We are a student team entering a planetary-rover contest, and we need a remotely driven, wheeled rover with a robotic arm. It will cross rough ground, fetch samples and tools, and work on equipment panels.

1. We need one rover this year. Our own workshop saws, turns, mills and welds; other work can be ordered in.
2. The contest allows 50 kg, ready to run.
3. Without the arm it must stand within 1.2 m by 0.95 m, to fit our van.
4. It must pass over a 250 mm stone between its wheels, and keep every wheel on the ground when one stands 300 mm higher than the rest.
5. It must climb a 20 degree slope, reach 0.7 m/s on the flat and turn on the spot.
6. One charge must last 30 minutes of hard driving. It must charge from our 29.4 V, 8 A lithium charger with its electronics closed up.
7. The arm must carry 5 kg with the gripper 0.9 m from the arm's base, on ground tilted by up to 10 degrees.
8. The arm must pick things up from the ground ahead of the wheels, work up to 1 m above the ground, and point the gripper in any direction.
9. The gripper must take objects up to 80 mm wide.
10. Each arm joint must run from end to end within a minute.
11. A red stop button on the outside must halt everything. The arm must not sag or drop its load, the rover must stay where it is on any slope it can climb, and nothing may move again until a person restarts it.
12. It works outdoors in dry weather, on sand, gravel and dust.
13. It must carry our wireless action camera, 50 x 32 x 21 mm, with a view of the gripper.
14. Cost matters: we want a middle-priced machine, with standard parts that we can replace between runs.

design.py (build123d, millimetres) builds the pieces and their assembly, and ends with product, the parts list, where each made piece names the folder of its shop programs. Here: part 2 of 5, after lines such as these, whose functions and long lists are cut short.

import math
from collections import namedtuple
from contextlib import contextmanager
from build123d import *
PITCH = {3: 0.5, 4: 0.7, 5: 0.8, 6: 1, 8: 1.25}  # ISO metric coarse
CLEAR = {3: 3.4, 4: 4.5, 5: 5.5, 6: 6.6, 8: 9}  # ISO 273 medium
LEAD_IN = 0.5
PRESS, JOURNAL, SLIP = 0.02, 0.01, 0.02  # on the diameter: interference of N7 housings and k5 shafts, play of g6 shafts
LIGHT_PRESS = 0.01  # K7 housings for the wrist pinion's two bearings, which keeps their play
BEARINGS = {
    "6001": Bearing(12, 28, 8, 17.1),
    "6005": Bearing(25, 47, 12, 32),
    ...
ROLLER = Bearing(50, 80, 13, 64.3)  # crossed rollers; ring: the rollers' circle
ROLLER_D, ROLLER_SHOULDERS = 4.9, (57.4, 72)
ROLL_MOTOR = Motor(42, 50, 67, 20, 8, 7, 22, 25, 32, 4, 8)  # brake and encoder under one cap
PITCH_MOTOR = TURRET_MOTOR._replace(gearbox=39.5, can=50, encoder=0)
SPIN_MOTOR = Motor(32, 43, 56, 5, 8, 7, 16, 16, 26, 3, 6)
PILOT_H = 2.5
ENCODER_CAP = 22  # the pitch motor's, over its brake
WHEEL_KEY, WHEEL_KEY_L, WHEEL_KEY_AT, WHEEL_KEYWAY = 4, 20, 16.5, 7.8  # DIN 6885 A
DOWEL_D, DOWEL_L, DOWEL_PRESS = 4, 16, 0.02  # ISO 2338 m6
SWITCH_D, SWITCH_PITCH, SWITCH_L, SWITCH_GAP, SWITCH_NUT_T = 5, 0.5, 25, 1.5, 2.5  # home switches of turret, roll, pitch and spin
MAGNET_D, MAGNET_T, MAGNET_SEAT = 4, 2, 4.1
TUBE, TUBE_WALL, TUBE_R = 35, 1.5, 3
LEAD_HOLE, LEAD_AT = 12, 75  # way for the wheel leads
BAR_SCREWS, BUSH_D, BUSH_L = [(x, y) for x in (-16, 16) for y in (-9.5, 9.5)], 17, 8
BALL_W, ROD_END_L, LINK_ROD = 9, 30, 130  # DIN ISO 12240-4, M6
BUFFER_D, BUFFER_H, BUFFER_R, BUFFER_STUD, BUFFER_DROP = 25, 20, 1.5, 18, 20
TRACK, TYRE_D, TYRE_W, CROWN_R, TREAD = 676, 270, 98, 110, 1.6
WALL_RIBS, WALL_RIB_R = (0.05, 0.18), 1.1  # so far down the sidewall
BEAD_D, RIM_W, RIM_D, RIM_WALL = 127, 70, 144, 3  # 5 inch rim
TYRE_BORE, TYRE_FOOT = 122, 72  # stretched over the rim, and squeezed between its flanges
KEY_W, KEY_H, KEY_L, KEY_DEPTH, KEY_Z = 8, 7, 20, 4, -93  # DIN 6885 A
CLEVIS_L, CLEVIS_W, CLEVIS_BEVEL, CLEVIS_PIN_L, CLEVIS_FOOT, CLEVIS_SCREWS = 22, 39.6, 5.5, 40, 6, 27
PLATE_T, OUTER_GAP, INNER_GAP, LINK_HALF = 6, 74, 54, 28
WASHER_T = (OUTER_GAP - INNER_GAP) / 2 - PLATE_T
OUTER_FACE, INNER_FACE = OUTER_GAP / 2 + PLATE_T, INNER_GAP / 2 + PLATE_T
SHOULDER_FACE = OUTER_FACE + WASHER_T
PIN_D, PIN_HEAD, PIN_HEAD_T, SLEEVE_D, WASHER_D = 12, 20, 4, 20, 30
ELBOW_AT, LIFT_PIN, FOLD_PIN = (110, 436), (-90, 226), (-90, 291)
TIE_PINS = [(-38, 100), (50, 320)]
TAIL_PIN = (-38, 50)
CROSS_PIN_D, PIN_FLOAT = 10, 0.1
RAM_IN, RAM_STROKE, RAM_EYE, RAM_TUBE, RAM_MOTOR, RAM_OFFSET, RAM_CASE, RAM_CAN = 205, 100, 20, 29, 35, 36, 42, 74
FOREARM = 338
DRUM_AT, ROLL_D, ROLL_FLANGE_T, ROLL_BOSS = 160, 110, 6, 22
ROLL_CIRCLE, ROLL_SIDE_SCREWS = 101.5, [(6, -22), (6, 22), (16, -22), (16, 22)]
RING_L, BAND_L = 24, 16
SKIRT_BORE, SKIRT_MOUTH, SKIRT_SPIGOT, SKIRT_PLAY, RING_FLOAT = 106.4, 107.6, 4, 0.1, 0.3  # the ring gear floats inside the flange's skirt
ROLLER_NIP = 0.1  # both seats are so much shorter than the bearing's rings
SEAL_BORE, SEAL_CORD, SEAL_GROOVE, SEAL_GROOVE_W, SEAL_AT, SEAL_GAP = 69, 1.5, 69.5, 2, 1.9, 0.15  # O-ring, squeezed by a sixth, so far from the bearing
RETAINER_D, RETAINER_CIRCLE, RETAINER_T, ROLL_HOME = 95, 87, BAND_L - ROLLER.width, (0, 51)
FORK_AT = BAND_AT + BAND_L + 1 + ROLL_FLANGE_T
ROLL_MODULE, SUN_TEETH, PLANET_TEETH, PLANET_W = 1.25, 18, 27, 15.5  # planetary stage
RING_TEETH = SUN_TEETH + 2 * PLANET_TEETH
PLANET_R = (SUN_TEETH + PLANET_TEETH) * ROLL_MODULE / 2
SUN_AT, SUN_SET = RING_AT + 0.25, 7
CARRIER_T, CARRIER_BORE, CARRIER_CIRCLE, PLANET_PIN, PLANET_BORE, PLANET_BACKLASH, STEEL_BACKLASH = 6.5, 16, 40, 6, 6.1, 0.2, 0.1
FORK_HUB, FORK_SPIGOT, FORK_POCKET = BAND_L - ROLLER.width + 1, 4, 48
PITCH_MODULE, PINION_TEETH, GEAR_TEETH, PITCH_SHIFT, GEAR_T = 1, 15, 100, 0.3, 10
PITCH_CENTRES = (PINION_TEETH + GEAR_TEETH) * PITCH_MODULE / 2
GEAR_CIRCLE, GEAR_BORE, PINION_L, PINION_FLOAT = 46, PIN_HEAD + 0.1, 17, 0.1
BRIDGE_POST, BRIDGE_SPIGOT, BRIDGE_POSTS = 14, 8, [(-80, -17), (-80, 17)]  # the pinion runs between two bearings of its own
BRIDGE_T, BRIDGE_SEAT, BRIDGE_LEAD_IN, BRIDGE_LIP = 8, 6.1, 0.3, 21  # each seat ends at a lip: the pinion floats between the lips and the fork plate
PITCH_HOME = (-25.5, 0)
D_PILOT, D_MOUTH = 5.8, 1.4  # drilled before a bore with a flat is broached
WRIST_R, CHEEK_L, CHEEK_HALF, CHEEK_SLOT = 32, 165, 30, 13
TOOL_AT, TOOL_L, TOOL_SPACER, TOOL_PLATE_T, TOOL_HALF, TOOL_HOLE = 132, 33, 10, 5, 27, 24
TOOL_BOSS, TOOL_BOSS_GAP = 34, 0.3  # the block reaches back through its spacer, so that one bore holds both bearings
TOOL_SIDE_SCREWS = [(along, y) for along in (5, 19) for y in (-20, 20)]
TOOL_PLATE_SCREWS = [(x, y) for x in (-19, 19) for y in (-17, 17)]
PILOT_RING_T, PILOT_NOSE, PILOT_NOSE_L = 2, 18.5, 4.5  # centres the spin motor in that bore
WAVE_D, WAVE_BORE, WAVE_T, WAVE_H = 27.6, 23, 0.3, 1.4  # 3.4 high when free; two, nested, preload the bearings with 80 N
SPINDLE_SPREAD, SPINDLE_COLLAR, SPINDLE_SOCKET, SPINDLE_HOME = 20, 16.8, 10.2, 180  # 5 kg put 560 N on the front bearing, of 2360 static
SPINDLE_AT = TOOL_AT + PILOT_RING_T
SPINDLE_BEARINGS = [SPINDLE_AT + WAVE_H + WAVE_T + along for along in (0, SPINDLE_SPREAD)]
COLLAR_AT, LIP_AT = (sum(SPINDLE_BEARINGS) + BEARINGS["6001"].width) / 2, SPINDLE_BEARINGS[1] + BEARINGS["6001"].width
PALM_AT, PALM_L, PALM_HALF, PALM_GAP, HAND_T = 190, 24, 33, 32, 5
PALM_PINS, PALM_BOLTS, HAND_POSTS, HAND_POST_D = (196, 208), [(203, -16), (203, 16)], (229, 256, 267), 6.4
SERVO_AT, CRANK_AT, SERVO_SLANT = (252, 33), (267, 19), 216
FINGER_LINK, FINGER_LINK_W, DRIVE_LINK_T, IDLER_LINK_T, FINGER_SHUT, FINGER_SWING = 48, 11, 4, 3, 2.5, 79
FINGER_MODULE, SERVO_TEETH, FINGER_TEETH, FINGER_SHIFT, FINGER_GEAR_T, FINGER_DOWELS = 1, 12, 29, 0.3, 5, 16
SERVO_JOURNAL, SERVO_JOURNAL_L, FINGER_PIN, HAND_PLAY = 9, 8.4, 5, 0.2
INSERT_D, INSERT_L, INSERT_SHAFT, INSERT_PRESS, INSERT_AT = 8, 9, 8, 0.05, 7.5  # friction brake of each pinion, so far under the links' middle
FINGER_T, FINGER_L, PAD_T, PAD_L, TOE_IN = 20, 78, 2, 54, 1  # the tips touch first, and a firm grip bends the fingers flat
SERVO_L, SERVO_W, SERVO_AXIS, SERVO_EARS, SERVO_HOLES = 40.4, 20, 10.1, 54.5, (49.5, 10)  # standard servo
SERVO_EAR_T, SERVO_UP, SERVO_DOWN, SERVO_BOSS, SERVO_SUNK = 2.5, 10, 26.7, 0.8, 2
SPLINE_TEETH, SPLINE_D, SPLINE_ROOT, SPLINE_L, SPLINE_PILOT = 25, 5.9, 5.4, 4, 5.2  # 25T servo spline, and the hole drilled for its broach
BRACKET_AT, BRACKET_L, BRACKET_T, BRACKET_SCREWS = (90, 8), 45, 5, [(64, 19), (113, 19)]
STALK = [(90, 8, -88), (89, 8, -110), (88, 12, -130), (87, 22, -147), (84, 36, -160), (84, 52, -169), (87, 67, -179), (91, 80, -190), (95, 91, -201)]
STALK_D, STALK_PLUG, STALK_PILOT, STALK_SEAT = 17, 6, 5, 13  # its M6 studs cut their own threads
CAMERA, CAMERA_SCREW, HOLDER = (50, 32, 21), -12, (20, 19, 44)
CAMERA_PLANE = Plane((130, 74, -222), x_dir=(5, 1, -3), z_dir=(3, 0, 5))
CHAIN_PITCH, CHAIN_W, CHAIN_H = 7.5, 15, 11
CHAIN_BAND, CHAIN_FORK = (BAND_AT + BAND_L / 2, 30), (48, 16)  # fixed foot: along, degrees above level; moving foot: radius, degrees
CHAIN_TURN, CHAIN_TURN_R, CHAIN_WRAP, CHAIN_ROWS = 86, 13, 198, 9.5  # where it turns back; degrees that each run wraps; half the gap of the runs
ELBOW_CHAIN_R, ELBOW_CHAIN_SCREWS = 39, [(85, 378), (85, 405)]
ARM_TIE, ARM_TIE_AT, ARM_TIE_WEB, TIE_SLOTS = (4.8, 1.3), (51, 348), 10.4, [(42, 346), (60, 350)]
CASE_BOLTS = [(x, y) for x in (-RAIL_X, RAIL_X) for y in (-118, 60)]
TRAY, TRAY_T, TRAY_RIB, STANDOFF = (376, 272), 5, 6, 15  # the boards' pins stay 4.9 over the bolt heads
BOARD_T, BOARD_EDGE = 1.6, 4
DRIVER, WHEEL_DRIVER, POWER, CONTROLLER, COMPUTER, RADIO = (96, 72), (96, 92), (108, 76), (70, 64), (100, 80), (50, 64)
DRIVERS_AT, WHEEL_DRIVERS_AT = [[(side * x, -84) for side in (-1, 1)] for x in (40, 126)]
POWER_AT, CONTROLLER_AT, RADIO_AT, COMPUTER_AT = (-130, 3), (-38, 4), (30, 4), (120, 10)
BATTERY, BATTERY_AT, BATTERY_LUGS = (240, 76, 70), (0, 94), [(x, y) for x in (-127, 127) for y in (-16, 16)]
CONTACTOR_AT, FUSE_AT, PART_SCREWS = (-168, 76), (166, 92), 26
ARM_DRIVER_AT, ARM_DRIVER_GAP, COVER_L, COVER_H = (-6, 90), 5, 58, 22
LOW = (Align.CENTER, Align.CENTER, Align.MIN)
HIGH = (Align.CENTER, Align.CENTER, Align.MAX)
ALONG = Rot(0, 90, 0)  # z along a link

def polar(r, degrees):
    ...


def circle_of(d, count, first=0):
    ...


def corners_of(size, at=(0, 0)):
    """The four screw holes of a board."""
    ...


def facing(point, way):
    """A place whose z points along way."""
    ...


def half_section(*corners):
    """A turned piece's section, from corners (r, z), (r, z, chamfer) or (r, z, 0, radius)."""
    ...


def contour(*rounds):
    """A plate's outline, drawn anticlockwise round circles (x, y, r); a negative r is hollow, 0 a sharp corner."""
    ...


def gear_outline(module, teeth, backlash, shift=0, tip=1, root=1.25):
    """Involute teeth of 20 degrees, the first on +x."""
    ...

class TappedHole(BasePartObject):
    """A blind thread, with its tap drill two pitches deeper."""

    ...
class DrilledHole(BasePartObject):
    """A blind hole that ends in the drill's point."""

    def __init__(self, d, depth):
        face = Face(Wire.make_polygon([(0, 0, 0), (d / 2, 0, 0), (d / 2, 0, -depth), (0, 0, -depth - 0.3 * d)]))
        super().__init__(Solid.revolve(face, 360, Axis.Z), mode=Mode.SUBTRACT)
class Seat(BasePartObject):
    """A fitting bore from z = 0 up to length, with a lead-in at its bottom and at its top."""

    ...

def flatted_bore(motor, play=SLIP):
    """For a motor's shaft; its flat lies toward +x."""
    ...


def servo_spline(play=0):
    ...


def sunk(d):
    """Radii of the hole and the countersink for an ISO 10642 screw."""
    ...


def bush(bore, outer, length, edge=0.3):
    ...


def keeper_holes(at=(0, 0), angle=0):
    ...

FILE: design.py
def make_upper_arm_plate():
    with BuildPart() as plate:
        with BuildSketch():
            add(contour((0, 0, 25), (33, 62, 9), (442, 150, -400), (*ELBOW_AT, 33), (-80, 410, -90), (-88, 298, 19), (-88, 222, 19), (-203, 85, -150), (-33, 40, 20)))
            for window in (((-18, 44, 4), (22, 66, 4), (-18, 88, 4)), ((24, 88, 4), (24, 132, 4), (-16, 110, 4)), ((-30, 128, 4), (12, 150, 4), (-42, 168, 4))):
                add(contour(*window), mode=Mode.SUBTRACT)
            with Locations(*TIE_SLOTS):
                SlotOverall(30, 7, rotation=55, mode=Mode.SUBTRACT)  # for cable ties
        extrude(amount=PLATE_T)
        with Locations((0, 0), ELBOW_AT):
            Seat(PIN_D, PLATE_T, bottom=0)
        with Locations(LIFT_PIN, FOLD_PIN):
            Hole(CROSS_PIN_D / 2)
        with Locations(*TIE_PINS):
            Hole(CLEAR[6] / 2)
        with Locations(*corners_of(DRIVER, ARM_DRIVER_AT), *ELBOW_CHAIN_SCREWS, *keeper_holes(LIFT_PIN, 90), *keeper_holes(FOLD_PIN, 90)):
            Hole(1.5)  # M3
    return plate.part


def joint_pin(length):
    with BuildPart() as pin:
        revolve(half_section((0, -length), (PIN_D / 2 - 0.01, -length, LEAD_IN), (PIN_D / 2 - 0.01, 0), (7.8, 0), (7.8, 0.5), (PIN_HEAD / 2, 0.5), (PIN_HEAD / 2, PIN_HEAD_T, 1), (0, PIN_HEAD_T)), Axis.Z)
        with Locations(facing((0, 0, -length), (0, 0, -1))):
            TappedHole(6, 14)
    return pin.part


def make_shoulder_pin():
    return joint_pin(2 * (SHOULDER_FACE + BEARINGS["6001"].width) - 0.5)


def make_joint_pin():
    return joint_pin(2 * OUTER_FACE - 0.5)


def make_pin_cap():
    bore, sink = sunk(6)
    with BuildPart() as cap:
        revolve(half_section((bore, 0), (7.8, 0), (7.8, 0.5), (PIN_HEAD / 2, 0.5), (PIN_HEAD / 2, PIN_HEAD_T + 1, 1), (sink, PIN_HEAD_T + 1), (bore, PIN_HEAD_T + 1 - sink + bore)), Axis.Z)
    return cap.part


def joint_sleeve(length):
    with BuildPart() as sleeve:  # its ends bear on the inner rings only
        revolve(half_section((PIN_D / 2 + 0.1, 0), (SLEEVE_D / 2, 0, 2.2), (SLEEVE_D / 2, length, 2.2), (PIN_D / 2 + 0.1, length)), Axis.Z)
    return sleeve.part


def make_shoulder_sleeve():
    return joint_sleeve(OUTER_GAP)


def make_joint_sleeve():
    return joint_sleeve(INNER_GAP)


def make_joint_washer():
    bore = PIN_D / 2 + 0.1
    with BuildPart() as washer:  # its nose bears on the inner ring; its rim keeps the plate on the outer one
        revolve(half_section((bore, 0), (7.8, 0), (7.8, 0.3), (WASHER_D / 2, 0.3), (WASHER_D / 2, WASHER_T, LEAD_IN), (bore, WASHER_T, 0.3)), Axis.Z)
    return washer.part


def cross_pin(length, d=CROSS_PIN_D):
    edge = 0.3 + (d - CROSS_PIN_D) / 2
    with BuildPart() as pin:
        revolve(half_section((0, 0), (d / 2, 0, edge), (d / 2, length, edge), (0, length)), Axis.Z)
    return pin.part


def make_long_cross_pin():
    with BuildPart() as pin:
        add(cross_pin(OUTER_GAP))
        with Locations((0, 0, OUTER_GAP), facing((0, 0, 0), (0, 0, -1))):
            TappedHole(6, 13.5)
    return pin.part


def make_long_actuator_pin(d=CROSS_PIN_D - 0.02):
    return cross_pin(2 * (OUTER_FACE - PIN_FLOAT), d)


def make_short_actuator_pin(d=CROSS_PIN_D - 0.02):
    return cross_pin(2 * (INNER_FACE - PIN_FLOAT), d)


def make_long_eye_spacer():
    return bush(CROSS_PIN_D + 0.2, 15, (OUTER_GAP - RAM_EYE) / 2 - 0.2)


def make_short_eye_spacer():
    return bush(CROSS_PIN_D + 0.2, 15, (INNER_GAP - RAM_EYE) / 2 - 0.2)


def make_forearm_plate():
    with BuildPart() as plate:
        extrude(contour((DRUM_AT, -LINK_HALF, 0), (DRUM_AT, LINK_HALF, 0), (66, LINK_HALF + 100, -100), (*TAIL_PIN, 14), (0, 0, LINK_HALF)), PLATE_T)
        Seat(BEARINGS["6901"].outer - PRESS, PLATE_T, 0.3, 0.3)
        with Locations(TAIL_PIN):
            Hole(CROSS_PIN_D / 2)
        with Locations(*[(DRUM_AT - back, y) for back, y in ROLL_SIDE_SCREWS]):
            Hole(CLEAR[4] / 2)
        with Locations(*keeper_holes(TAIL_PIN)):
            Hole(1.5)  # M3
    return plate.part


CARRIER_SCREWS, CARRIER_DOWEL = circle_of(CARRIER_CIRCLE, 8), polar(CARRIER_CIRCLE / 2, 22.5)


def roll_boss():
    """The block on a flange of the drum that takes a link's two plates."""
    with BuildPart() as boss:
        Box(INNER_GAP, 2 * LINK_HALF, ROLL_BOSS, align=LOW)
        with Locations(*[facing((side * INNER_GAP / 2, y, z), (side, 0, 0)) for side in (-1, 1) for z, y in ROLL_SIDE_SCREWS]):
            TappedHole(4, 9.5)
    return boss.part


def roll_flange_section():
    pilot, rim, floor, end = ROLL_MOTOR.pilot / 2 + 0.05, ROLL_D / 2, -ROLL_FLANGE_T, -ROLL_FLANGE_T - RING_L
    step = end + SKIRT_SPIGOT + 0.3
    return [(pilot, 0), (pilot, floor), (SKIRT_BORE / 2, floor), (SKIRT_BORE / 2, step), (SKIRT_MOUTH / 2, step), (SKIRT_MOUTH / 2, end), (rim, end), (rim, 0, LEAD_IN)]


def make_roll_flange():
    """Carries the motor. Its skirt bears on the housing, so the wrist's load and the screws' clamp pass through metal only."""
    with BuildPart() as flange:
        add(roll_boss())
        Cylinder(ROLL_MOTOR.d / 2 + 0.5, ROLL_BOSS, align=LOW, mode=Mode.SUBTRACT)
        revolve(half_section(*roll_flange_section()), Axis.Z)
        with Locations(*[facing((x, y, -ROLL_FLANGE_T), (0, 0, -1)) for x, y in circle_of(ROLL_MOTOR.circle, 4, 45)]):
            CounterSinkHole(*sunk(4), depth=ROLL_FLANGE_T, counter_sink_angle=90)
        with Locations(*circle_of(ROLL_CIRCLE, 6)):
            Hole(CLEAR[4] / 2, ROLL_FLANGE_T)
    return flange.part


def fork_flange_section():
    spigot, nose, land = (CARRIER_BORE - SLIP) / 2, ROLLER_SHOULDERS[0] / 2, ROLLER_SHOULDERS[1] / 2 - SEAL_GAP
    foot = -ROLL_FLANGE_T - FORK_HUB
    near, far = foot + SEAL_AT - SEAL_GROOVE_W / 2, foot + SEAL_AT + SEAL_GROOVE_W / 2
    return [(0, 0), (0, foot - FORK_SPIGOT), (spigot, foot - FORK_SPIGOT, LEAD_IN), (spigot, foot), (nose, foot), (nose, foot + 0.3), (land, foot + 0.3),
            (land, near), (SEAL_GROOVE / 2, near), (SEAL_GROOVE / 2, far), (land, far), (land, -ROLL_FLANGE_T), (ROLL_D / 2, -ROLL_FLANGE_T, LEAD_IN), (ROLL_D / 2, 0, LEAD_IN)]


def make_fork_flange():
    """Shuts the gearbox: its spigot plugs the carrier's bore, and its hub clamps the bearing's inner ring and carries the seal."""
    with BuildPart() as flange:
        add(roll_boss())
        revolve(half_section(*fork_flange_section()), Axis.Z)
        with Locations((0, 0, ROLL_BOSS)):
            Hole(FORK_POCKET / 2, ROLL_BOSS + FORK_HUB)
        with Locations(*CARRIER_SCREWS):
            Hole(CLEAR[4] / 2)
        with Locations(CARRIER_DOWEL):
            Hole((DOWEL_D + DOWEL_PRESS) / 2)
        with Locations(ROLL_HOME):
            Hole(SWITCH_D / 2)  # M5 x 0.5
        with Locations(polar(*CHAIN_FORK)):
            Hole(1.5)  # M3
    return flange.part


def make_ring_gear():
    """Unclamped, and free to centre on the planets; its notches take the torque on the drum's six screws."""
    length = RING_L - SKIRT_SPIGOT - 2 * RING_FLOAT
    with BuildPart() as ring:
        Cylinder(SKIRT_BORE / 2 - RING_FLOAT, length, align=LOW)
        chamfer(ring.edges().filter_by(GeomType.CIRCLE), LEAD_IN)
        extrude(gear_outline(ROLL_MODULE, RING_TEETH, -0.35, tip=1.25, root=0.8), length, mode=Mode.SUBTRACT)
        with BuildSketch():
            with PolarLocations(ROLL_D / 2, 6):
                SlotCenterToCenter(ROLL_D - ROLL_CIRCLE, 4 + 2 * RING_FLOAT)
        extrude(amount=length, mode=Mode.SUBTRACT)
    return ring.part


def make_roll_housing():
    seat, shoulder, spigot, recess = ROLLER.outer / 2, ROLLER_SHOULDERS[1] / 2, (SKIRT_MOUTH - SKIRT_PLAY) / 2, RETAINER_D / 2 + 0.2
    floor = ROLLER.width - ROLLER_NIP
    with BuildPart() as housing:
        revolve(half_section((shoulder, -SKIRT_SPIGOT), (spigot, -SKIRT_SPIGOT, LEAD_IN), (spigot, 0), (ROLL_D / 2, 0), (ROLL_D / 2, BAND_L, LEAD_IN), (recess, BAND_L),
                             (recess, floor), (seat, floor, LEAD_IN), (seat, 0), (shoulder, 0)), Axis.Z)
        with Locations(*[facing((x, y, -SKIRT_SPIGOT), (0, 0, -1)) for x, y in circle_of(ROLL_CIRCLE, 6)]):
            TappedHole(4, 11.5)
        with Locations(*[(x, y, floor) for x, y in circle_of(RETAINER_CIRCLE, 8, 22.5)]):
            TappedHole(3, 8)
        with Locations((*ROLL_HOME, BAND_L)):
            DrilledHole(MAGNET_SEAT, MAGNET_T)
        with Locations(facing((*polar(ROLL_D / 2, CHAIN_BAND[1]), BAND_L / 2), (*polar(1, CHAIN_BAND[1]), 0))):
            TappedHole(3, 6)
    return housing.part


def make_roll_retainer():
    with BuildPart() as ring:  # presses the bearing's split ring shut; the seal runs in its bore
        Cylinder(RETAINER_D / 2, RETAINER_T, align=LOW)
        Seat(ROLLER_SHOULDERS[1], RETAINER_T, 0, 0.3)
        with Locations(*[(x, y, RETAINER_T) for x, y in circle_of(RETAINER_CIRCLE, 8, 22.5)]):
            CounterSinkHole(*sunk(3), counter_sink_angle=90)
    return ring.part


def make_sun_gear():
    with BuildPart() as sun:
        extrude(gear_outline(ROLL_MODULE, SUN_TEETH, STEEL_BACKLASH), PLANET_W)
        Seat(D_PILOT, PLANET_W, D_MOUTH, 0)
        extrude(flatted_bore(ROLL_MOTOR), PLANET_W, mode=Mode.SUBTRACT)
        with Locations(facing((0, 0, SUN_SET), (1, 0, 0))):
            Cylinder(2, 20, align=LOW, mode=Mode.SUBTRACT)  # M4 set screw, sunk below the roots
    return sun.part


def make_planet_gear():
    with BuildPart() as planet:
        extrude(gear_outline(ROLL_MODULE, PLANET_TEETH, PLANET_BACKLASH), PLANET_W)
        Seat(PLANET_BORE, PLANET_W, 0, 0.3)
    return planet.part


def make_planet_carrier():
    bore, seat, shoulder, rim = CARRIER_BORE / 2, (ROLLER.bore - SLIP) / 2, ROLLER_SHOULDERS[0] / 2, ROLLER_SHOULDERS[1] / 2 - 1.5
    end = ROLLER.width - ROLLER_NIP
    with BuildPart() as carrier:
        revolve(half_section((bore, -CARRIER_T - 1), (rim, -CARRIER_T - 1, LEAD_IN), (rim, -1, LEAD_IN), (shoulder, -1), (shoulder, 0), (seat, 0), (seat, end, LEAD_IN), (bore, end, LEAD_IN)), Axis.Z)
        with Locations(*circle_of(2 * PLANET_R, 3)):
            Cylinder((PLANET_PIN - DOWEL_PRESS) / 2, CARRIER_T + 1, align=HIGH, mode=Mode.SUBTRACT)
        with Locations((*CARRIER_DOWEL, end)):
            DrilledHole(DOWEL_D - DOWEL_PRESS, DOWEL_L - ROLL_FLANGE_T + 1.5)
        with Locations(*[(x, y, end) for x, y in CARRIER_SCREWS]):
            TappedHole(4, 12)
    return carrier.part


def fork_plate(motor_hole):
    root = FORK_AT - FOREARM
    with BuildPart() as plate:
        extrude(contour((root, LINK_HALF, 0), (root, -LINK_HALF, 0), (0, 0, WRIST_R)), PLATE_T)
        Seat(BEARINGS["6901"].outer - PRESS, PLATE_T, 0.3, 0.3)
        with Locations(*[(root + along, y) for along, y in ROLL_SIDE_SCREWS]):
            Hole(CLEAR[4] / 2)
        with Locations((-PITCH_CENTRES, 0)):
            Hole(motor_hole / 2)
    return plate.part


def make_left_fork_plate():
    with BuildPart() as plate:
        add(fork_plate(PITCH_MOTOR.pilot))
        with Locations(*[facing((x - PITCH_CENTRES, y, 0), (0, 0, -1)) for x, y in circle_of(PITCH_MOTOR.circle, 4, 45)]):
            CounterSinkHole(*sunk(3), counter_sink_angle=90)
        with Locations(*BRIDGE_POSTS):
            Hole(BRIDGE_SPIGOT / 2)
    return plate.part


def make_right_fork_plate():
    with BuildPart() as plate:
        add(fork_plate(PITCH_MOTOR.d + 1))
        with Locations(PITCH_HOME):
            Hole(SWITCH_D / 2)  # M5 x 0.5
    return plate.part


def make_wrist_pinion():
    """Its teeth start on z = 0. The bore floats on the motor's shaft, which gives torque only."""
    length = PINION_L + 2 * PLATE_T
    with BuildPart() as pinion:
        extrude(gear_outline(PITCH_MODULE, PINION_TEETH, STEEL_BACKLASH, PITCH_SHIFT), PINION_L)
        with Locations((0, 0, -PLATE_T)):
            add(make_rod(BEARINGS["6901"].bore + JOURNAL, length, edge=LEAD_IN))
            Seat(D_PILOT, length, D_MOUTH, 0)
        extrude(flatted_bore(PITCH_MOTOR, PINION_FLOAT), length, both=True, mode=Mode.SUBTRACT)
    return pinion.part


def make_pinion_bridge():
    with BuildPart() as bridge:
        extrude(contour((-PITCH_CENTRES, 0, 17), *[(x, y, BRIDGE_SPIGOT / 2 + PLATE_T) for x, y in reversed(BRIDGE_POSTS)]), BRIDGE_T)
        with Locations((-PITCH_CENTRES, 0)):
            Hole(BRIDGE_LIP / 2)
            Seat(BEARINGS["6901"].outer - LIGHT_PRESS, BRIDGE_SEAT, BRIDGE_LEAD_IN, 0)
        with Locations(*BRIDGE_POSTS):
            Hole(BRIDGE_SPIGOT / 2)
    return bridge.part


def make_bridge_post():
    """Its spigots line up the fork plate and both bridges."""
    between = PLATE_T + PINION_L - BRIDGE_T
    bore, spigot, low, high = CLEAR[6] / 2 - 0.2, (BRIDGE_SPIGOT - SLIP) / 2, 0.5 - PLATE_T - BRIDGE_T, between + BRIDGE_T - 0.5
    with BuildPart() as post:
        revolve(half_section((bore, low), (spigot, low, 0.3), (spigot, 0), (BRIDGE_POST / 2, 0, 0.3), (BRIDGE_POST / 2, between, 0.3), (spigot, between), (spigot, high, 0.3), (bore, high)), Axis.Z)
    return post.part


def make_wrist_gear():
    with BuildPart() as gear:
        extrude(gear_outline(PITCH_MODULE, GEAR_TEETH, STEEL_BACKLASH, -PITCH_SHIFT), GEAR_T)
        Seat(GEAR_BORE, GEAR_T)  # takes the pin's cap
        with Locations(*circle_of(GEAR_CIRCLE, 4, 45)):
            Hole(CLEAR[4] / 2)
        with Locations(*circle_of(GEAR_CIRCLE, 2, 90)):
            Hole((DOWEL_D + DOWEL_PRESS) / 2)
    return gear.part


def wrist_cheek(tapped=(), dowels=()):
    with BuildPart() as cheek:
        with BuildSketch():
            add(contour((0, 0, WRIST_R), (CHEEK_L - 3, 3 - CHEEK_HALF, 3), (CHEEK_L - 3, CHEEK_HALF - 3, 3)))
            with Locations((68, 0)):
                SlotOverall(72, CHEEK_SLOT, mode=Mode.SUBTRACT)
        extrude(amount=PLATE_T)
        Seat(PIN_D, PLATE_T, bottom=0)
        with Locations(*[(TOOL_AT + along, y) for along, y in TOOL_SIDE_SCREWS]):
            Hole(CLEAR[4] / 2)
        for place in tapped:
            with Locations(place):
                Hole(2)  # M4
        for place in dowels:
            with Locations(place):
                Hole((DOWEL_D - DOWEL_PRESS) / 2)
    return cheek.part


def make_right_wrist_cheek():
    with BuildPart() as cheek:
        add(wrist_cheek())
        with Locations(facing((*PITCH_HOME, 0), (0, 0, -1))):
            DrilledHole(MAGNET_SEAT, MAGNET_T)
    return cheek.part


def make_left_wrist_cheek():
    return wrist_cheek(circle_of(GEAR_CIRCLE, 4, 45) + BRACKET_SCREWS, circle_of(GEAR_CIRCLE, 2, 90))


def tool_outline():
    half = OUTER_GAP / 2
    return contour((half, -TOOL_HALF, 0), (half, TOOL_HALF, 0), (22, 33.5, -6.5), (0, 0, 32), (-22, 33.5, -6.5), (-half, TOOL_HALF, 0), (-half, -TOOL_HALF, 0))


def tool_slab(start, end):
    """The part of the tool's block between two planes, with the holes of its screws."""
    with BuildPart() as slab:
        extrude(Pos(0, 0, start) * tool_outline(), end - start)
        with Locations(*TOOL_PLATE_SCREWS):
            Hole(CLEAR[4] / 2)
        with Locations(*[facing((side * OUTER_GAP / 2, y, z), (side, 0, 0)) for side in (-1, 1) for z, y in TOOL_SIDE_SCREWS if start < z < end]):
            TappedHole(4, 9.5)
    return slab.part


def make_tool_block():
    with BuildPart() as block:
        add(tool_slab(TOOL_SPACER, TOOL_L))
        with Locations((0, 0, TOOL_BOSS_GAP)):
            Cylinder(TOOL_BOSS / 2, TOOL_SPACER, align=LOW)
            Seat(BEARINGS["6001"].outer, LIP_AT - TOOL_AT - TOOL_BOSS_GAP, 0.3, 0)  # H7: the outer rings slide under the preload
        Hole(TOOL_HOLE / 2)
        with Locations(facing((0, 0, COLLAR_AT - TOOL_AT), (0, -1, 0))):
            Cylinder(SWITCH_D / 2, OUTER_GAP, align=LOW, mode=Mode.SUBTRACT)  # M5 x 0.5
    return block.part


def make_tool_spacer():
    with BuildPart() as spacer:
        add(tool_slab(0, TOOL_SPACER))
        Hole(TOOL_BOSS / 2 + 0.3)
    return spacer.part


def make_pilot_ring():
    bore, rim = SPIN_MOTOR.pilot / 2, (BEARINGS["6001"].outer - SLIP) / 2
    with BuildPart() as ring:  # its nose passes the plate and takes the motor's pilot
        revolve(half_section((bore, -PILOT_NOSE_L, 0.3), (PILOT_NOSE / 2, -PILOT_NOSE_L, 0.3), (PILOT_NOSE / 2, 0), (rim, 0), (rim, PILOT_RING_T, 0.3), (bore, PILOT_RING_T)), Axis.Z)
    return ring.part

def make_tool_motor_plate():
    with BuildPart() as plate:
        extrude(tool_outline(), TOOL_PLATE_T)
        Hole(PILOT_NOSE / 2 + 0.15)
        with Locations(*TOOL_PLATE_SCREWS):
            Hole(2)  # M4
        with Locations(*[(x, y, TOOL_PLATE_T) for x, y in circle_of(SPIN_MOTOR.circle, 4, 45)]):
            CounterSinkHole(*sunk(3), counter_sink_angle=90)
    return plate.part


def spindle_blank():
    seat, neck, end = (PIN_D + JOURNAL) / 2, PIN_D / 2 - 0.05, PALM_AT + PALM_L - SPINDLE_AT
    rear, front, lip = [along - SPINDLE_AT for along in (SPINDLE_BEARINGS[0] + BEARINGS["6001"].width, SPINDLE_BEARINGS[1], LIP_AT)]
    with BuildPart() as spindle:
        revolve(half_section((0, 0), (seat, 0, LEAD_IN), (seat, rear), (SPINDLE_COLLAR / 2, rear, 0.3), (SPINDLE_COLLAR / 2, front, 0.3), (seat, front),
                             (seat, lip), (neck, lip + 1), (neck, end, LEAD_IN), (0, end)), Axis.Z)
        with Locations(facing((0, 0, 0), (0, 0, -1))):
            DrilledHole(D_PILOT, SPINDLE_SOCKET + 4)  # with room for the broach's chips
    return spindle.part


def make_tool_spindle():
    """Both inner rings are pressed home on its collar. Its socket floats on the motor's shaft, which gives torque only."""
    with BuildPart() as spindle:
        add(spindle_blank())
        extrude(flatted_bore(SPIN_MOTOR, PINION_FLOAT), SPINDLE_SOCKET, mode=Mode.SUBTRACT)
        with Locations(facing((*polar(SPINDLE_COLLAR / 2, SPINDLE_HOME), COLLAR_AT - SPINDLE_AT), (*polar(1, SPINDLE_HOME), 0))):
            DrilledHole(MAGNET_SEAT, MAGNET_T + 0.2)
        with Locations(*[facing((0, 0, along - SPINDLE_AT), (0, 1, 0)) for along in PALM_PINS]):
            Hole(2.05)
    return spindle.part


def make_spindle_spacer():
    return bush(PIN_D + 0.1, 15, PALM_AT - LIP_AT)


# ---------------------------------------------------------------- gripper and camera

SERVO_PLACE = Pos(*SERVO_AT) * Rot(0, 0, SERVO_SLANT)
SERVO_MIDDLE = SERVO_L / 2 - SERVO_AXIS
SERVO_SCREWS = [(SERVO_MIDDLE + i * SERVO_HOLES[0] / 2, j * SERVO_HOLES[1] / 2) for i in (-1, 1) for j in (-1, 1)]
KNUCKLE = (CRANK_AT[0] - SERVO_AT[0], CRANK_AT[1] - SERVO_AT[1])  # from a finger's idle pin to its driven pin
FINGER_AT = (SERVO_AT[0] + polar(FINGER_LINK, FINGER_SHUT)[0], SERVO_AT[1] + polar(FINGER_LINK, FINGER_SHUT)[1])
FINGER_FACE = PAD_T + 0.1 - FINGER_AT[1]
PAD_PLACE = Pos(FINGER_L, FINGER_FACE) * Rot(0, 0, -TOE_IN)  # at the finger's tip, x along its face
SERVO_NOSE = PALM_GAP / 2 + SERVO_SUNK - SERVO_UP - SERVO_BOSS  # where the spline starts, above the links' middle
PINION_FACE = SERVO_NOSE - IDLER_LINK_T / 2 - 2 * HAND_PLAY
PIVOT_PIN_L, PIN_WASHER_T = 40, 0.8


def make_palm():
    with BuildPart() as palm:
        with Locations((PALM_AT + PALM_L / 2, 0)):
            Box(PALM_L, 2 * PALM_HALF, PALM_GAP)
        fillet(palm.edges().filter_by(Axis.Z).group_by(Axis.X)[0], 4)
        with Locations(facing((PALM_AT, 0, 0), (-1, 0, 0))):
            CounterSinkHole(PIN_D / 2 + 0.1, PIN_D / 2 + 0.6, counter_sink_angle=90)
        with Locations(*[(x, 0) for x in PALM_PINS], *PALM_BOLTS):
            Hole(2.15)
    return palm.part


def make_gripper_plate():
    """z = 0 is its inner face. It holds one half's servo, and on a pad the far ends of the other half's pinion and pivot, and that pinion's brake."""
    far_pinion, far_crank = [(x, -y) for x, y in (SERVO_AT, CRANK_AT)]
    pad = (PALM_GAP - DRIVE_LINK_T) / 2 - HAND_PLAY
    with BuildPart() as plate:
        lobe, waist, top = (272, 37, 20), (212, PALM_HALF + 32, -30), (PALM_AT + 4, PALM_HALF - 4, 4)
        left = [lobe, waist, top]
        extrude(contour((270, 0, 26), *left, *[(x, -y, r) for x, y, r in reversed(left)]), HAND_T)
        fillet(plate.edges().group_by(Axis.Z)[-1], 1.2)
        extrude(contour((*far_pinion, 11), (*far_crank, 9)), -pad)
        with Locations(CRANK_AT):
            Cylinder(8, pad - FINGER_GEAR_T, align=HIGH)
        with Locations(*[(x, 0) for x in HAND_POSTS]):
            Cylinder(HAND_POST_D / 2, PALM_GAP / 2, align=HIGH)
            Hole(1.65)
        with Locations(facing((*far_pinion, -pad), (0, 0, -1))):
            DrilledHole(SERVO_JOURNAL, pad + INSERT_AT - PALM_GAP / 2 - 0.3)
            DrilledHole(INSERT_D - INSERT_PRESS, pad + INSERT_AT - PALM_GAP / 2 + INSERT_L + 0.5)
        with Locations(CRANK_AT, far_crank):
            Hole(FINGER_PIN / 2)
        with Locations((*CRANK_AT, PIVOT_PIN_L - PALM_GAP - HAND_T)):
            Cylinder(FINGER_PIN, HAND_T, align=LOW, mode=Mode.SUBTRACT)
        with Locations(*[(x, 0) for x in PALM_PINS], *PALM_BOLTS):
            Hole(2.15)
        with Locations(SERVO_PLACE):
            with Locations((SERVO_MIDDLE, 0)):
                Box(SERVO_L + 0.6, SERVO_W + 0.6, 2 * HAND_T, mode=Mode.SUBTRACT)
                Box(SERVO_EARS + 1.6, SERVO_W - 1.4, SERVO_SUNK, align=LOW, mode=Mode.SUBTRACT)
            with Locations(*SERVO_SCREWS):
                Hole(CLEAR[3] / 2)
    return plate.part


def make_servo_pinion():
    """Its teeth start on z = 0; the journal below them is the idler link's pivot, and runs in the other plate. The spline takes the servo above and the brake below."""
    with BuildPart() as pinion:
        extrude(gear_outline(FINGER_MODULE, SERVO_TEETH, STEEL_BACKLASH, FINGER_SHIFT), PINION_FACE)
        Cylinder(SERVO_JOURNAL / 2 - SLIP, SERVO_JOURNAL_L, align=HIGH)
        chamfer(pinion.edges().group_by(Axis.Z)[0], LEAD_IN)
        with Locations((0, 0, -SERVO_JOURNAL_L)):
            Seat(SPLINE_PILOT, SERVO_JOURNAL_L + PINION_FACE, 0)
        extrude(servo_spline(SLIP), SERVO_JOURNAL_L, both=True, mode=Mode.SUBTRACT)
    return pinion.part


def make_finger_gear():
    with BuildPart() as gear:
        extrude(gear_outline(FINGER_MODULE, FINGER_TEETH, STEEL_BACKLASH, -FINGER_SHIFT), FINGER_GEAR_T)
        Hole(FINGER_PIN / 2)
        with Locations(*circle_of(FINGER_DOWELS, 2)):
            Hole((DOWEL_D + DOWEL_PRESS) / 2)
    return gear.part


def make_drive_link():
    half, root = FINGER_LINK_W / 2, (FINGER_DOWELS / 2, 0, FINGER_LINK_W / 2 + 1.5)
    with BuildPart() as link:
        extrude(contour((-FINGER_DOWELS / 2, 0, half), root, (FINGER_LINK, 0, half), root), DRIVE_LINK_T)
        with Locations(*circle_of(FINGER_DOWELS, 2)):
            Hole((DOWEL_D - DOWEL_PRESS) / 2)
        with Locations((0, 0), (FINGER_LINK, 0)):
            Hole(FINGER_PIN / 2)
    return link.part


def make_idler_link():
    with BuildPart() as link:
        extrude(contour((0, 0, SERVO_JOURNAL / 2 + 2.5), (FINGER_LINK, 0, FINGER_LINK_W / 2)), IDLER_LINK_T)
        Hole(SERVO_JOURNAL / 2)
        with Locations((FINGER_LINK, 0)):
            Hole(FINGER_PIN / 2)
    return link.part


def make_finger():
    heel = (PAD_PLACE * Pos(-PAD_L - 3, 3)).position
    with BuildPart() as finger:
        extrude(contour((0, 0, 7.5), (2, -22, -8), (heel.X, heel.Y, 3), (FINGER_L, FINGER_FACE, 0), (FINGER_L - 2, FINGER_FACE + 10, 2),
                        (54, FINGER_FACE + 37, -20), (34, FINGER_FACE + 18, 6)), FINGER_T / 2, both=True)
        extrude(contour((KNUCKLE[0], KNUCKLE[1], 7), (0, 0, 8), (-10, 10, 0), (-10, -40, 0), (KNUCKLE[0] + 7, -40, 0)), DRIVE_LINK_T / 2 + 0.3, both=True, mode=Mode.SUBTRACT)
        with Locations((0, 0), KNUCKLE):
            Hole(FINGER_PIN / 2)
    return finger.part


def make_finger_pad():
    with BuildPart() as pad:
        with BuildSketch():
            RectangleRounded(PAD_L, FINGER_T, 1)
        extrude(amount=PAD_T)
    return pad.part


def make_camera_bracket():
    with BuildPart() as bracket:  # z from the cheek outward
        first, second = [(x, -y, 6) for x, y in BRACKET_SCREWS]
        extrude(contour(first, second, (BRACKET_AT[0], -BRACKET_AT[1], 13)), BRACKET_T)
        with Locations((BRACKET_AT[0], -BRACKET_AT[1], BRACKET_T)):
            Cone(12, 9, BRACKET_L - BRACKET_T, align=LOW)
        with Locations((BRACKET_AT[0], -BRACKET_AT[1], BRACKET_L)):
            Hole(STALK_PILOT / 2, STALK_SEAT + 1)
        with Locations(first[:2], second[:2]):
            Hole(CLEAR[4] / 2)
    return bracket.part


def make_camera_mount():
    end, before = [CAMERA_PLANE.to_local_coords(Vector(point)) for point in (STALK[-1], STALK[-2])]
    with BuildPart() as mount:
        with Locations((CAMERA_SCREW - 3, (CAMERA[1] + HOLDER[1]) / 2, (CAMERA[2] - HOLDER[2]) / 2 - 1)):
            Box(*HOLDER)
        fillet(mount.edges(), 1.5)
        with Locations(facing(end, before - end)):
            Cylinder(7.5, STALK_SEAT + 3, align=HIGH)
            Hole(STALK_PILOT / 2, STALK_SEAT + 1)
        split(bisect_by=Plane((0, CAMERA[1] / 2, 0), z_dir=(0, 1, 0)))
        with Locations(facing((CAMERA_SCREW, 0, 0), (0, 1, 0))):
            Hole(CLEAR[5] / 2)
    return mount.part


# ---------------------------------------------------------------- electrics

TRAY_BOARDS = [*[(DRIVER[::-1], at) for at in DRIVERS_AT], (POWER, POWER_AT), (CONTROLLER, CONTROLLER_AT), (RADIO, RADIO_AT), (COMPUTER, COMPUTER_AT)]
TRAY_STANDOFFS = [hole for size, at in [(WHEEL_DRIVER[::-1], at) for at in WHEEL_DRIVERS_AT] + TRAY_BOARDS for hole in corners_of(size, at)]
TRAY_SCREWS = ([(BATTERY_AT[0] + x, BATTERY_AT[1] + y) for x, y in BATTERY_LUGS]
               + [(x, y + side * PART_SCREWS) for x, y in (CONTACTOR_AT, FUSE_AT) for side in (-1, 1)])


def make_tray():
    with BuildPart() as tray:
        with BuildSketch():
            RectangleRounded(*TRAY, 22)
            for size, at in TRAY_BOARDS:
                with Locations(at):
                    RectangleRounded(size[0] - 2 * TRAY_RIB, size[1] - 2 * TRAY_RIB, 10, mode=Mode.SUBTRACT)
            with Locations(*[(x, y + 12) for x, y in WHEEL_DRIVERS_AT]):  # these two stop short of the case's bolts
                RectangleRounded(WHEEL_DRIVER[1] - 2 * TRAY_RIB, WHEEL_DRIVER[0] - 2 * TRAY_RIB - 24, 10, mode=Mode.SUBTRACT)
            with Locations(BATTERY_AT):
                RectangleRounded(BATTERY[0] - 24, BATTERY[1] - 24, 8, mode=Mode.SUBTRACT)
        extrude(amount=TRAY_T)
        with Locations(*CASE_BOLTS):
            Hole(CLEAR[6] / 2)
        with Locations(*TRAY_STANDOFFS):
            Hole(2.1)
        with Locations(*TRAY_SCREWS):
            Hole(2)  # M4
    return tray.part


def bare_board(size):
    with BuildPart() as board:
        with BuildSketch():
            RectangleRounded(*size, 3)
            with Locations(*corners_of(size)):
                Circle(1.6, mode=Mode.SUBTRACT)
        extrude(amount=BOARD_T)
    return board.part


def make_driver_board():
    return bare_board(DRIVER)


def make_wheel_driver_board():
    return bare_board(WHEEL_DRIVER)


def make_power_board():
    return bare_board(POWER)


def make_driver_cover():
    middle, screws = (DRIVER[0] - COVER_L) / 2 + 2, [hole for hole in corners_of(DRIVER) if hole[0] > 0]
    with BuildPart() as cover:
        with Locations((middle, 0, -4)):
            Box(COVER_L, DRIVER[1] + 5, COVER_H + 4, align=LOW)
        fillet(cover.edges().filter_by(Axis.Z).group_by(Axis.X)[-1] + cover.edges().group_by(Axis.Z)[-1].filter_by(Axis.X), 2)
        with Locations((middle - 1.7, 0, -4)):
            Box(COVER_L, DRIVER[1] + 1, COVER_H + 2, align=LOW, mode=Mode.SUBTRACT)
        with Locations(*screws):
            Box(10, 10, COVER_H - 1, align=LOW)
        with Locations(*[(x, y, COVER_H) for x, y in screws]):
            CounterBoreHole(CLEAR[3] / 2, 3.3, COVER_H - 3)
        with BuildSketch(Plane.XY.offset(COVER_H)):
            with Locations((middle - 4, 0)):
                with GridLocations(0, 12, 1, 5):
                    SlotOverall(30, 3)
        extrude(amount=-3, mode=Mode.SUBTRACT)
    return cover.part


# ---------------------------------------------------------------- bought parts

SOCKET = {3: 2.5, 4: 3, 5: 4, 6: 5, 8: 6}
SPANNER = {3: 5.5, 4: 7, 5: 8, 6: 10, 8: 13}


def socket_screw(head, length, d, key, top):
    with BuildPart() as screw:
        revolve(half_section((0, -length), (d / 2, -length, 0.1 * d), *head, (0, top)), Axis.Z)
        with BuildSketch(Plane.XY.offset(top)):
            RegularPolygon(key / 2, 6, major_radius=False)
        extrude(amount=-0.4 * d, mode=Mode.SUBTRACT)
    return screw.part


def make_cap_screw(d, length):  # ISO 4762
    r = {3: 5.5, 4: 7, 5: 8.5, 6: 10, 8: 13}[d] / 2
    return socket_screw([(d / 2, 0), (r, 0), (r, d, 0.1 * d)], length, d, SOCKET[d], d)


def make_button_screw(d, length):  # ISO 7380
    r, high = {3: 5.7, 4: 7.6, 5: 9.5, 6: 10.5, 8: 14}[d] / 2, 0.55 * d
    return socket_screw([(d / 2, 0), (r, 0), (r, 0.15 * high), (0.82 * r, 0.56 * high), (0.45 * r, high)], length, d, 0.62 * d, high)


def make_countersunk_screw(d, length):  # ISO 10642
    return socket_screw([(d / 2, -0.62 * d), (1.12 * d, 0)], length, d, 0.62 * d, 0)


def make_set_screw(d, length):  # ISO 4026
    return socket_screw([(d / 2, 0)], length, d, d / 2, 0)


def make_shoulder_screw():  # ISO 7379, 10 x 40, M8
    return socket_screw([(4, -2.8), (3.1, -2.8), (3.1, 0), (4.99, 0), (4.99, CLEVIS_PIN_L), (8, CLEVIS_PIN_L), (8, CLEVIS_PIN_L + 7, 0.8)], 13, 8, 5, CLEVIS_PIN_L + 7)


def make_finger_pin(length):  # shoulder screw 5, M4
    r = (FINGER_PIN - SLIP) / 2
    return socket_screw([(2, -1), (1.5, -1), (1.5, 0), (r, 0, 0.15), (r, length), (4.5, length), (4.5, length + 4, 0.4)], 8, 4, 2.5, length + 4)


def make_hexagon_bolt(d, length):  # ISO 4017
    with BuildPart() as bolt:
        with BuildSketch():
            RegularPolygon(SPANNER[d] / 2, 6, major_radius=False)
        extrude(amount=2 * d / 3)
        Cylinder(d / 2, length, align=HIGH)
        chamfer(bolt.edges().group_by(Axis.Z)[0], 0.1 * d)
    return bolt.part


def make_nut(d, high, collar=0):
    with BuildPart() as nut:
        with BuildSketch():
            RegularPolygon(SPANNER[d] / 2, 6, major_radius=False)
        extrude(amount=high)
        if collar:
            Cylinder(0.45 * SPANNER[d], high + collar, align=LOW)
        Hole(d / 2)
    return nut.part


def make_ring(bore, outer, length):
    with BuildPart() as ring:
        Cylinder(outer / 2, length, align=LOW)
        Hole(bore / 2)
    return ring.part


def make_rod(d, length, align=LOW, edge=0.6):
    with BuildPart() as rod:
        Cylinder(d / 2, length, align=align)
        chamfer(rod.edges().filter_by(GeomType.CIRCLE), edge)
    return rod.part


def make_inner_ring(name):
    bore, _, wide, ring = BEARINGS[name]
    with BuildPart() as part:
        revolve(half_section((bore / 2, 0, 0.3), (ring / 2, 0), (ring / 2, wide), (bore / 2, wide, 0.3)), Axis.Z)
    return part.part


def make_outer_ring(name):
    _, outer, wide, ring = BEARINGS[name]
    race, seal = outer / 2 - (outer - ring) / 5, ring / 2 + 0.1
    with BuildPart() as part:  # with its two seals
        revolve(half_section((seal, 0.3), (race, 0.3), (race, 0), (outer / 2, 0, 0.3), (outer / 2, wide, 0.3), (race, wide), (race, wide - 0.3), (seal, wide - 0.3)), Axis.Z)
    return part.part


def roller_ring(edge, side):
    r, half, middle = ROLLER.ring / 2 + side * 0.25, 0.7 * ROLLER_D, ROLLER.width / 2
    with BuildPart() as ring:
        revolve(half_section((edge / 2, 0, 0.6), (r, 0), (r, middle - half), (r + half, middle), (r, middle + half), (r, ROLLER.width), (edge / 2, ROLLER.width, 0.6)), Axis.Z)
    return ring.part


def make_roller_inner_ring():
    return roller_ring(ROLLER.bore, -1)


def make_roller_outer_ring():
    return roller_ring(ROLLER.outer, 1)


def make_roll_seal():
    with BuildPart() as seal:
        Torus((SEAL_BORE + SEAL_CORD) / 2, SEAL_CORD / 2)
    return seal.part


def make_wave_washer():
    def crests(d):
        return Edge.make_spline([(*polar(d / 2, angle), (WAVE_H - WAVE_T) / 2 * (1 + math.cos(math.radians(3 * angle)))) for angle in range(0, 360, 10)], periodic=True)

    with BuildPart() as washer:
        extrude(Face.make_surface_from_curves(crests(WAVE_BORE), crests(WAVE_D)), amount=WAVE_T, dir=(0, 0, 1))
    return washer.part


def make_home_switch():
    """Its face lies on z = 0, its lead leaves at the top."""
    with BuildPart() as switch:
        revolve(half_section((0, 0), (SWITCH_D / 2, 0, 0.3), (SWITCH_D / 2, SWITCH_L), (1.6, SWITCH_L), (1.6, SWITCH_L + 3), (0, SWITCH_L + 3)), Axis.Z)
    return switch.part


def make_circlip(groove, wide, thick):  # DIN 471
    with BuildPart() as clip:
        with BuildSketch():
            Circle(groove / 2 + wide)
            Circle(groove / 2, mode=Mode.SUBTRACT)
            Rectangle(wide, groove, align=(Align.CENTER, Align.MAX), mode=Mode.SUBTRACT)
            with Locations(*[polar((groove + wide) / 2, -90 + side * 120 * wide / groove) for side in (-1, 1)]):
                Circle(wide / 4, mode=Mode.SUBTRACT)
        extrude(amount=thick)
    return clip.part


def make_key():
    with BuildPart() as key:
        with BuildSketch():
            SlotOverall(KEY_L, KEY_W)
        extrude(amount=KEY_H)
    return key.part


def make_bar_bush():
    with BuildPart() as part:
        revolve(half_section((7.53, -BUSH_L), (BUSH_D / 2, -BUSH_L, 0.4), (BUSH_D / 2, 0), (11.5, 0), (11.5, 1), (7.53, 1)), Axis.Z)
    return part.part


def make_buffer():
    with BuildPart() as buffer:
        Cylinder(BUFFER_D / 2, BUFFER_H, align=LOW)
        fillet(buffer.edges().group_by(Axis.Z)[-1], BUFFER_R)
        Cylinder(3, BUFFER_STUD, align=HIGH)
    return buffer.part


def make_grommet():
    neck, top, bottom = LEAD_HOLE / 2, 2, -TUBE_WALL - 2
    bore, rim = neck - 2, neck + 2
    with BuildPart() as grommet:
        revolve(half_section((bore, bottom), (rim, bottom, 0, 0.8), (rim, -TUBE_WALL, 0, 0.8), (neck, -TUBE_WALL), (neck, 0), (rim, 0, 0, 0.8), (rim, top, 0, 0.8), (bore, top)), Axis.Z)
    return grommet.part


def make_rod_end():
    with BuildPart() as body:
        Cylinder(9, 6.75)
        fillet(body.edges().filter_by(GeomType.CIRCLE), 1)
        with BuildSketch(Plane.YZ.offset(ROD_END_L)):
            RegularPolygon(5.5, 6, major_radius=False)
        extrude(amount=-5)
        with Locations(facing((ROD_END_L, 0, 0), (1, 0, 0))):
            Cylinder(5, ROD_END_L - 12, align=HIGH)
            Hole(3, 12)
        with Locations(facing((12, 0, 0), (-1, 0, 0))):
            Cone(5, 3.2, 4.5, align=LOW)
        Sphere(6.38, mode=Mode.SUBTRACT)
    return body.part


def make_rod_end_ball():
    with BuildPart() as ball:
        Sphere(6.35)
        Box(13, 13, BALL_W, mode=Mode.INTERSECT)
        Hole(3.01)
    return ball.part


def motor_threads(motor):
    return [{"male": False, "d": motor.screw, "pitch": PITCH[motor.screw], "from": [x, y, 0], "to": [x, y, -motor.deep]} for x, y in circle_of(motor.circle, 4, 45)]


def make_motor_case(motor, tags=True):
    r, end = motor.d / 2, -motor.gearbox - motor.can
    with BuildPart() as case:
        revolve(half_section((0, end), (r - 0.2, end, 0, 1.2), (r - 0.2, -motor.gearbox - 1), (r - 0.8, -motor.gearbox - 1), (r - 0.8, -motor.gearbox), (r, -motor.gearbox),
                             (r, 0, 0.4), (motor.pilot / 2 - 0.02, 0), (motor.pilot / 2 - 0.02, PILOT_H), (0, PILOT_H)), Axis.Z)
        with Locations(*circle_of(motor.circle, 4, 45)):
            Cylinder(motor.screw / 2, motor.deep, align=HIGH, mode=Mode.SUBTRACT)
        Cylinder(motor.shaft / 2 + 0.1, 16, mode=Mode.SUBTRACT)
        with Locations((0, 0, end)):
            if motor.encoder:
                Cylinder(r - 2, motor.encoder, align=HIGH)
            elif tags:
                Cylinder(7, 3, align=HIGH)  # rear bearing
                Cylinder(2.5, 5, align=HIGH)
                with Locations((0, -14), (0, 14)):
                    Box(4.8, 0.8, 7, align=HIGH)
        if tags and not motor.encoder:
            with BuildSketch(Plane.XY.offset(end)):
                for start in (-45, 135):
                    SlotArc(CenterArc((0, 0), 13, start, 90), 4)  # vents
            extrude(amount=3, mode=Mode.SUBTRACT)
    return case.part


def make_motor_shaft(motor):
    with BuildPart() as shaft:
        revolve(half_section((0, -8), (motor.shaft / 2, -8), (motor.shaft / 2, motor.reach, 0.4), (0, motor.reach)), Axis.Z)
        if motor.flat:
            with Locations((motor.flat, 0, 5)):
                Box(motor.shaft, motor.shaft, motor.reach, align=LOW, mode=Mode.SUBTRACT)
        else:
            with BuildSketch(Plane((WHEEL_KEYWAY - 0.3, 0, WHEEL_KEY_AT), x_dir=(0, 0, 1), z_dir=(1, 0, 0))):
                SlotOverall(WHEEL_KEY_L, WHEEL_KEY)
            extrude(amount=-WHEEL_KEY)
    return shaft.part


def make_encoder_cap():
    with BuildPart() as cap:
        with Locations((0, 0, -PITCH_MOTOR.gearbox - PITCH_MOTOR.can)):
            Cylinder(PITCH_MOTOR.d / 2 - 1, ENCODER_CAP, align=HIGH)
        fillet(cap.edges().group_by(Axis.Z)[0], 2)
    return cap.part


def crown(degrees, below=0):
    """A point (r, z) of the tread, so many degrees round from its middle."""
    r, z = polar(CROWN_R - below, degrees)
    return TYRE_D / 2 - CROWN_R + r, z


def tyre_cavity():
    side = [(TYRE_BORE / 2 + 4, 25), (78, 28, 0, 12), (96, TYRE_W / 2 - 5, 0, 18), (124, 36, 0, 12)]
    return half_section(*side, (128, 0, 0, 60), *[(r, -z, *edge) for r, z, *edge in reversed(side)])


def make_tyre():
    shoulder, sectors = crown(22, TREAD), 14
    step = 360 / sectors
    with BuildPart() as cell:  # of the honeycomb tread
        with BuildSketch():
            RegularPolygon(9.2, 6)
        extrude(amount=-2 * TREAD)
    with BuildPart() as lug:
        with BuildSketch():
            Polygon(crown(16.8, 3), (118, 42), (118, 46), (125, 44), crown(21.5), crown(16.8), align=None)
        extrude(amount=4.2, both=True)
    with BuildPart() as sector:
        with BuildSketch(Plane.XZ):
            with BuildLine():
                ThreePointArc(crown(-22, TREAD), crown(0, TREAD), shoulder)
                for s in (-1, 1):
                    Line((shoulder[0], s * shoulder[1]), (115, s * 46))
                    wall = ThreePointArc((115, s * 46), (97, s * TYRE_W / 2), (RIM_D / 2 + 1, s * (RIM_W / 2 + 4)))
                    Polyline((RIM_D / 2 + 1, s * (RIM_W / 2 + 4)), (RIM_D / 2 + 1, s * TYRE_FOOT / 2), (TYRE_BORE / 2, s * TYRE_FOOT / 2), (TYRE_BORE / 2, 0))
            make_face()
            with Locations(*[((wall @ down).X, s * (wall @ down).Y) for down in WALL_RIBS for s in (-1, 1)]):
                Circle(WALL_RIB_R)
        revolve(axis=Axis.Z, revolution_arc=step)
        revolve(tyre_cavity(), Axis.Z, mode=Mode.SUBTRACT)
        for row, angle in enumerate((-12, -4, 4, 12)):
            r, z = crown(angle)
            add([Rot(0, 0, step / 3 * (k + row % 2 / 2)) * Pos(r, 0, z) * Rot(0, 90 - angle, 0) * cell.part for k in range(4 - row % 2)])
        add([Rot(0, 0, step / 4 * (k + 0.5)) * Rot(90 * side, 0, 0) * lug.part for k in range(4) for side in (-1, 1)])
        split(bisect_by=Plane.ZX)
        split(bisect_by=Plane((0, 0, 0), z_dir=(*polar(1, step - 90), 0)))
    return sector.part.fuse(*[Rot(0, 0, k * step) * sector.part for k in range(1, sectors)], glue=True)


def make_actuator_body():
    """Rear eye on the origin, its pin along z; the rod points to +x, the motor lies at -y."""
    base, mouth = RAM_EYE / 2 + 4, RAM_IN - 18
    with BuildPart() as body:
        with BuildSketch(Plane.YZ.offset(base)):
            with Locations((-RAM_OFFSET / 2, 0)):
                SlotCenterToCenter(RAM_OFFSET, RAM_MOTOR + 5)
        extrude(amount=RAM_CASE)
        fillet(body.edges().group_by(Axis.X)[0] + body.edges().group_by(Axis.X)[-1], 3)
        with BuildSketch(Plane.YZ.offset(base + 0.6 * RAM_CASE)):
            with Locations((-RAM_OFFSET / 2, 0)):
                SlotCenterToCenter(RAM_OFFSET, RAM_MOTOR + 7)
                SlotCenterToCenter(RAM_OFFSET, RAM_MOTOR + 4, mode=Mode.SUBTRACT)
        extrude(amount=0.6, mode=Mode.SUBTRACT)  # joint of the gear case
        extrude(contour((0, 0, RAM_EYE / 2), (base + 1, -RAM_EYE / 2, 0), (base + 1, RAM_EYE / 2, 0)), RAM_EYE / 2, both=True)
        Hole(CROSS_PIN_D / 2 + 0.1)
        revolve(Rot(0, 90, 0) * half_section((RAM_EYE / 2 + 0.15, base + RAM_CASE), (RAM_TUBE / 2, base + RAM_CASE), (RAM_TUBE / 2, mouth - 12), (RAM_TUBE / 2 + 1, mouth - 12),
                                             (RAM_TUBE / 2 + 1, mouth, 1), (RAM_EYE / 2 + 0.15, mouth)), Axis.X)
        with Locations(facing((base + RAM_CASE, -RAM_OFFSET, 0), (1, 0, 0))):
            Cylinder(RAM_MOTOR / 2, RAM_CAN, align=LOW)
        fillet(body.edges().filter_by_position(Axis.X, base + RAM_CASE + RAM_CAN - 0.1, base + RAM_CASE + RAM_CAN + 0.1).filter_by(GeomType.CIRCLE), 3)
        with Locations(facing((base, -RAM_OFFSET - 12, 0), (-1, 0, 0))):
            Hole(3, 2)  # sunk screw of the gear case
    return body.part


def make_actuator_rod():
    with BuildPart() as rod:  # its eye on the origin
        with Locations(facing((RAM_EYE / 2 + 1, 0, 0), (1, 0, 0))):
            Cylinder(RAM_EYE / 2, RAM_IN - RAM_CASE - 4, align=HIGH)
        chamfer(rod.edges().group_by(Axis.X)[-1], 2)
        Hole(CROSS_PIN_D / 2 + 0.1)
    return rod.part


def make_servo_case():
    """The ears' seat lies on z = 0; the output points to -z."""
    with BuildPart() as case:
        with Locations((SERVO_MIDDLE, 0, -SERVO_UP)):
            Box(SERVO_L, SERVO_W, SERVO_UP + SERVO_DOWN, align=LOW)
        fillet(case.edges().filter_by(Axis.Z) + case.edges().group_by(Axis.Z)[-1], 1)
        with BuildSketch():
            with Locations((SERVO_MIDDLE, 0)):
                RectangleRounded(SERVO_EARS + 1, SERVO_W - 2, 1.5)
            with Locations(*SERVO_SCREWS):
                Circle(CLEAR[3] / 2, mode=Mode.SUBTRACT)
        extrude(amount=-SERVO_EAR_T)
        with Locations((0, 0, -SERVO_UP)):
            Cylinder(6.5, SERVO_BOSS, align=HIGH)
            Cylinder(3.1, 8, mode=Mode.SUBTRACT)
    return case.part


def make_servo_shaft():
    with BuildPart() as shaft:
        with Locations((0, 0, -SERVO_UP - SERVO_BOSS)):
            Cylinder(SPLINE_D / 2 + 0.1, 4, align=LOW)
        extrude(Pos(0, 0, -SERVO_UP - SERVO_BOSS) * servo_spline(), -SPLINE_L)
    return shaft.part


def make_torque_insert():
    with BuildPart() as body:
        add(make_rod(INSERT_D, INSERT_L, HIGH, LEAD_IN))
        Hole(2.05, INSERT_L - 1)
    return body.part


def make_torque_insert_shaft():
    with BuildPart() as shaft:
        Cylinder(2, INSERT_L - 1.5, align=HIGH)
        extrude(servo_spline(), INSERT_SHAFT)
    return shaft.part


STALK_ENDS = [facing(STALK[0], (0, 0, 1)), facing(STALK[-1], Vector(STALK[-1]) - Vector(STALK[-2]))]


def make_stalk():
    points = [Vector(point) for point in STALK]
    with BuildPart() as stalk:
        for start, end in zip(points, points[1:]):
            length = (end - start).length
            link = half_section((0, 0), (5.5, 0), (STALK_D / 2, 0.15 * length), (STALK_D / 2, 0.4 * length), (4.6, 0.85 * length), (4.6, length), (0, length))
            with Locations(facing(start, end - start)):
                add(Solid.revolve(link.face(), 360, Axis.Z))
        with Locations(*points[1:-1]):
            Sphere(6.4)
        with Locations(*[end * Pos(0, 0, -2) for end in STALK_ENDS]):
            Cylinder(STALK_PLUG / 2, STALK_SEAT + 2, align=LOW)
    return stalk.part


def make_camera():
    with BuildPart() as camera:
        Box(*CAMERA)
        fillet(camera.edges(), 2)
        with Locations((11, -2, CAMERA[2] / 2)):
            Cylinder(9.5, 5, align=LOW)  # lens
        with Locations((11, -2, CAMERA[2] / 2 + 5)):
            Hole(6.5, 1.5)
        with Locations((-15, -6, CAMERA[2] / 2), facing((12, CAMERA[1] / 2, 0), (0, 1, 0))):
            Cylinder(4.5, 1, align=LOW)  # buttons
        with Locations(facing((CAMERA_SCREW, CAMERA[1] / 2, 0), (0, 1, 0))):
            Hole(2.5, 8)
    return camera.part


def chain_link(pitch, wide, high, inner):
    with BuildPart() as link:
        Box(0.45 * pitch, wide, high)
        Box(pitch, wide - 4, high - 3, mode=Mode.SUBTRACT)
        with Locations(*[(0, side * (wide / 2 - 1.4 - 0.5 * inner), 0) for side in (-1, 1)]):
            Box(1.35 * pitch, 2, high - 3 - inner)
    return link.part


def cable_chain(planes, pitch, wide, high, feet):
    """Links on the given planes (x along the chain, z along its height), and its mounting feet."""
    links = [chain_link(pitch, wide, high, inner) for inner in (0, 1)]
    with BuildPart() as chain:
        add([feet, *[plane.location * links[k % 2] for k, plane in enumerate(planes)]])
    return chain.part


CHAIN_FEET = [ALONG * Rot(0, 0, CHAIN_BAND[1]) * Pos(ROLL_D / 2, 0, CHAIN_BAND[0]) * Rot(0, 90, -90), ALONG * Rot(0, 0, CHAIN_FORK[1]) * Pos(CHAIN_FORK[0], 0, FORK_AT)]


def drum_chain_middle(part):
    """Between the two runs: from the forearm's right, under it, to the drum's left."""
    along = (1 - math.cos(math.pi * part**1.5)) / 2
    z, y = polar(min(54 + 40 * part, ROLL_D / 2 + CHAIN_W / 2 + 1.5), CHAIN_WRAP * (1 - part) - 180 - CHAIN_FORK[1])
    return Vector(CHAIN_TURN + (CHAIN_BAND[0] + CHAIN_ROWS - CHAIN_TURN) * along, y, z)
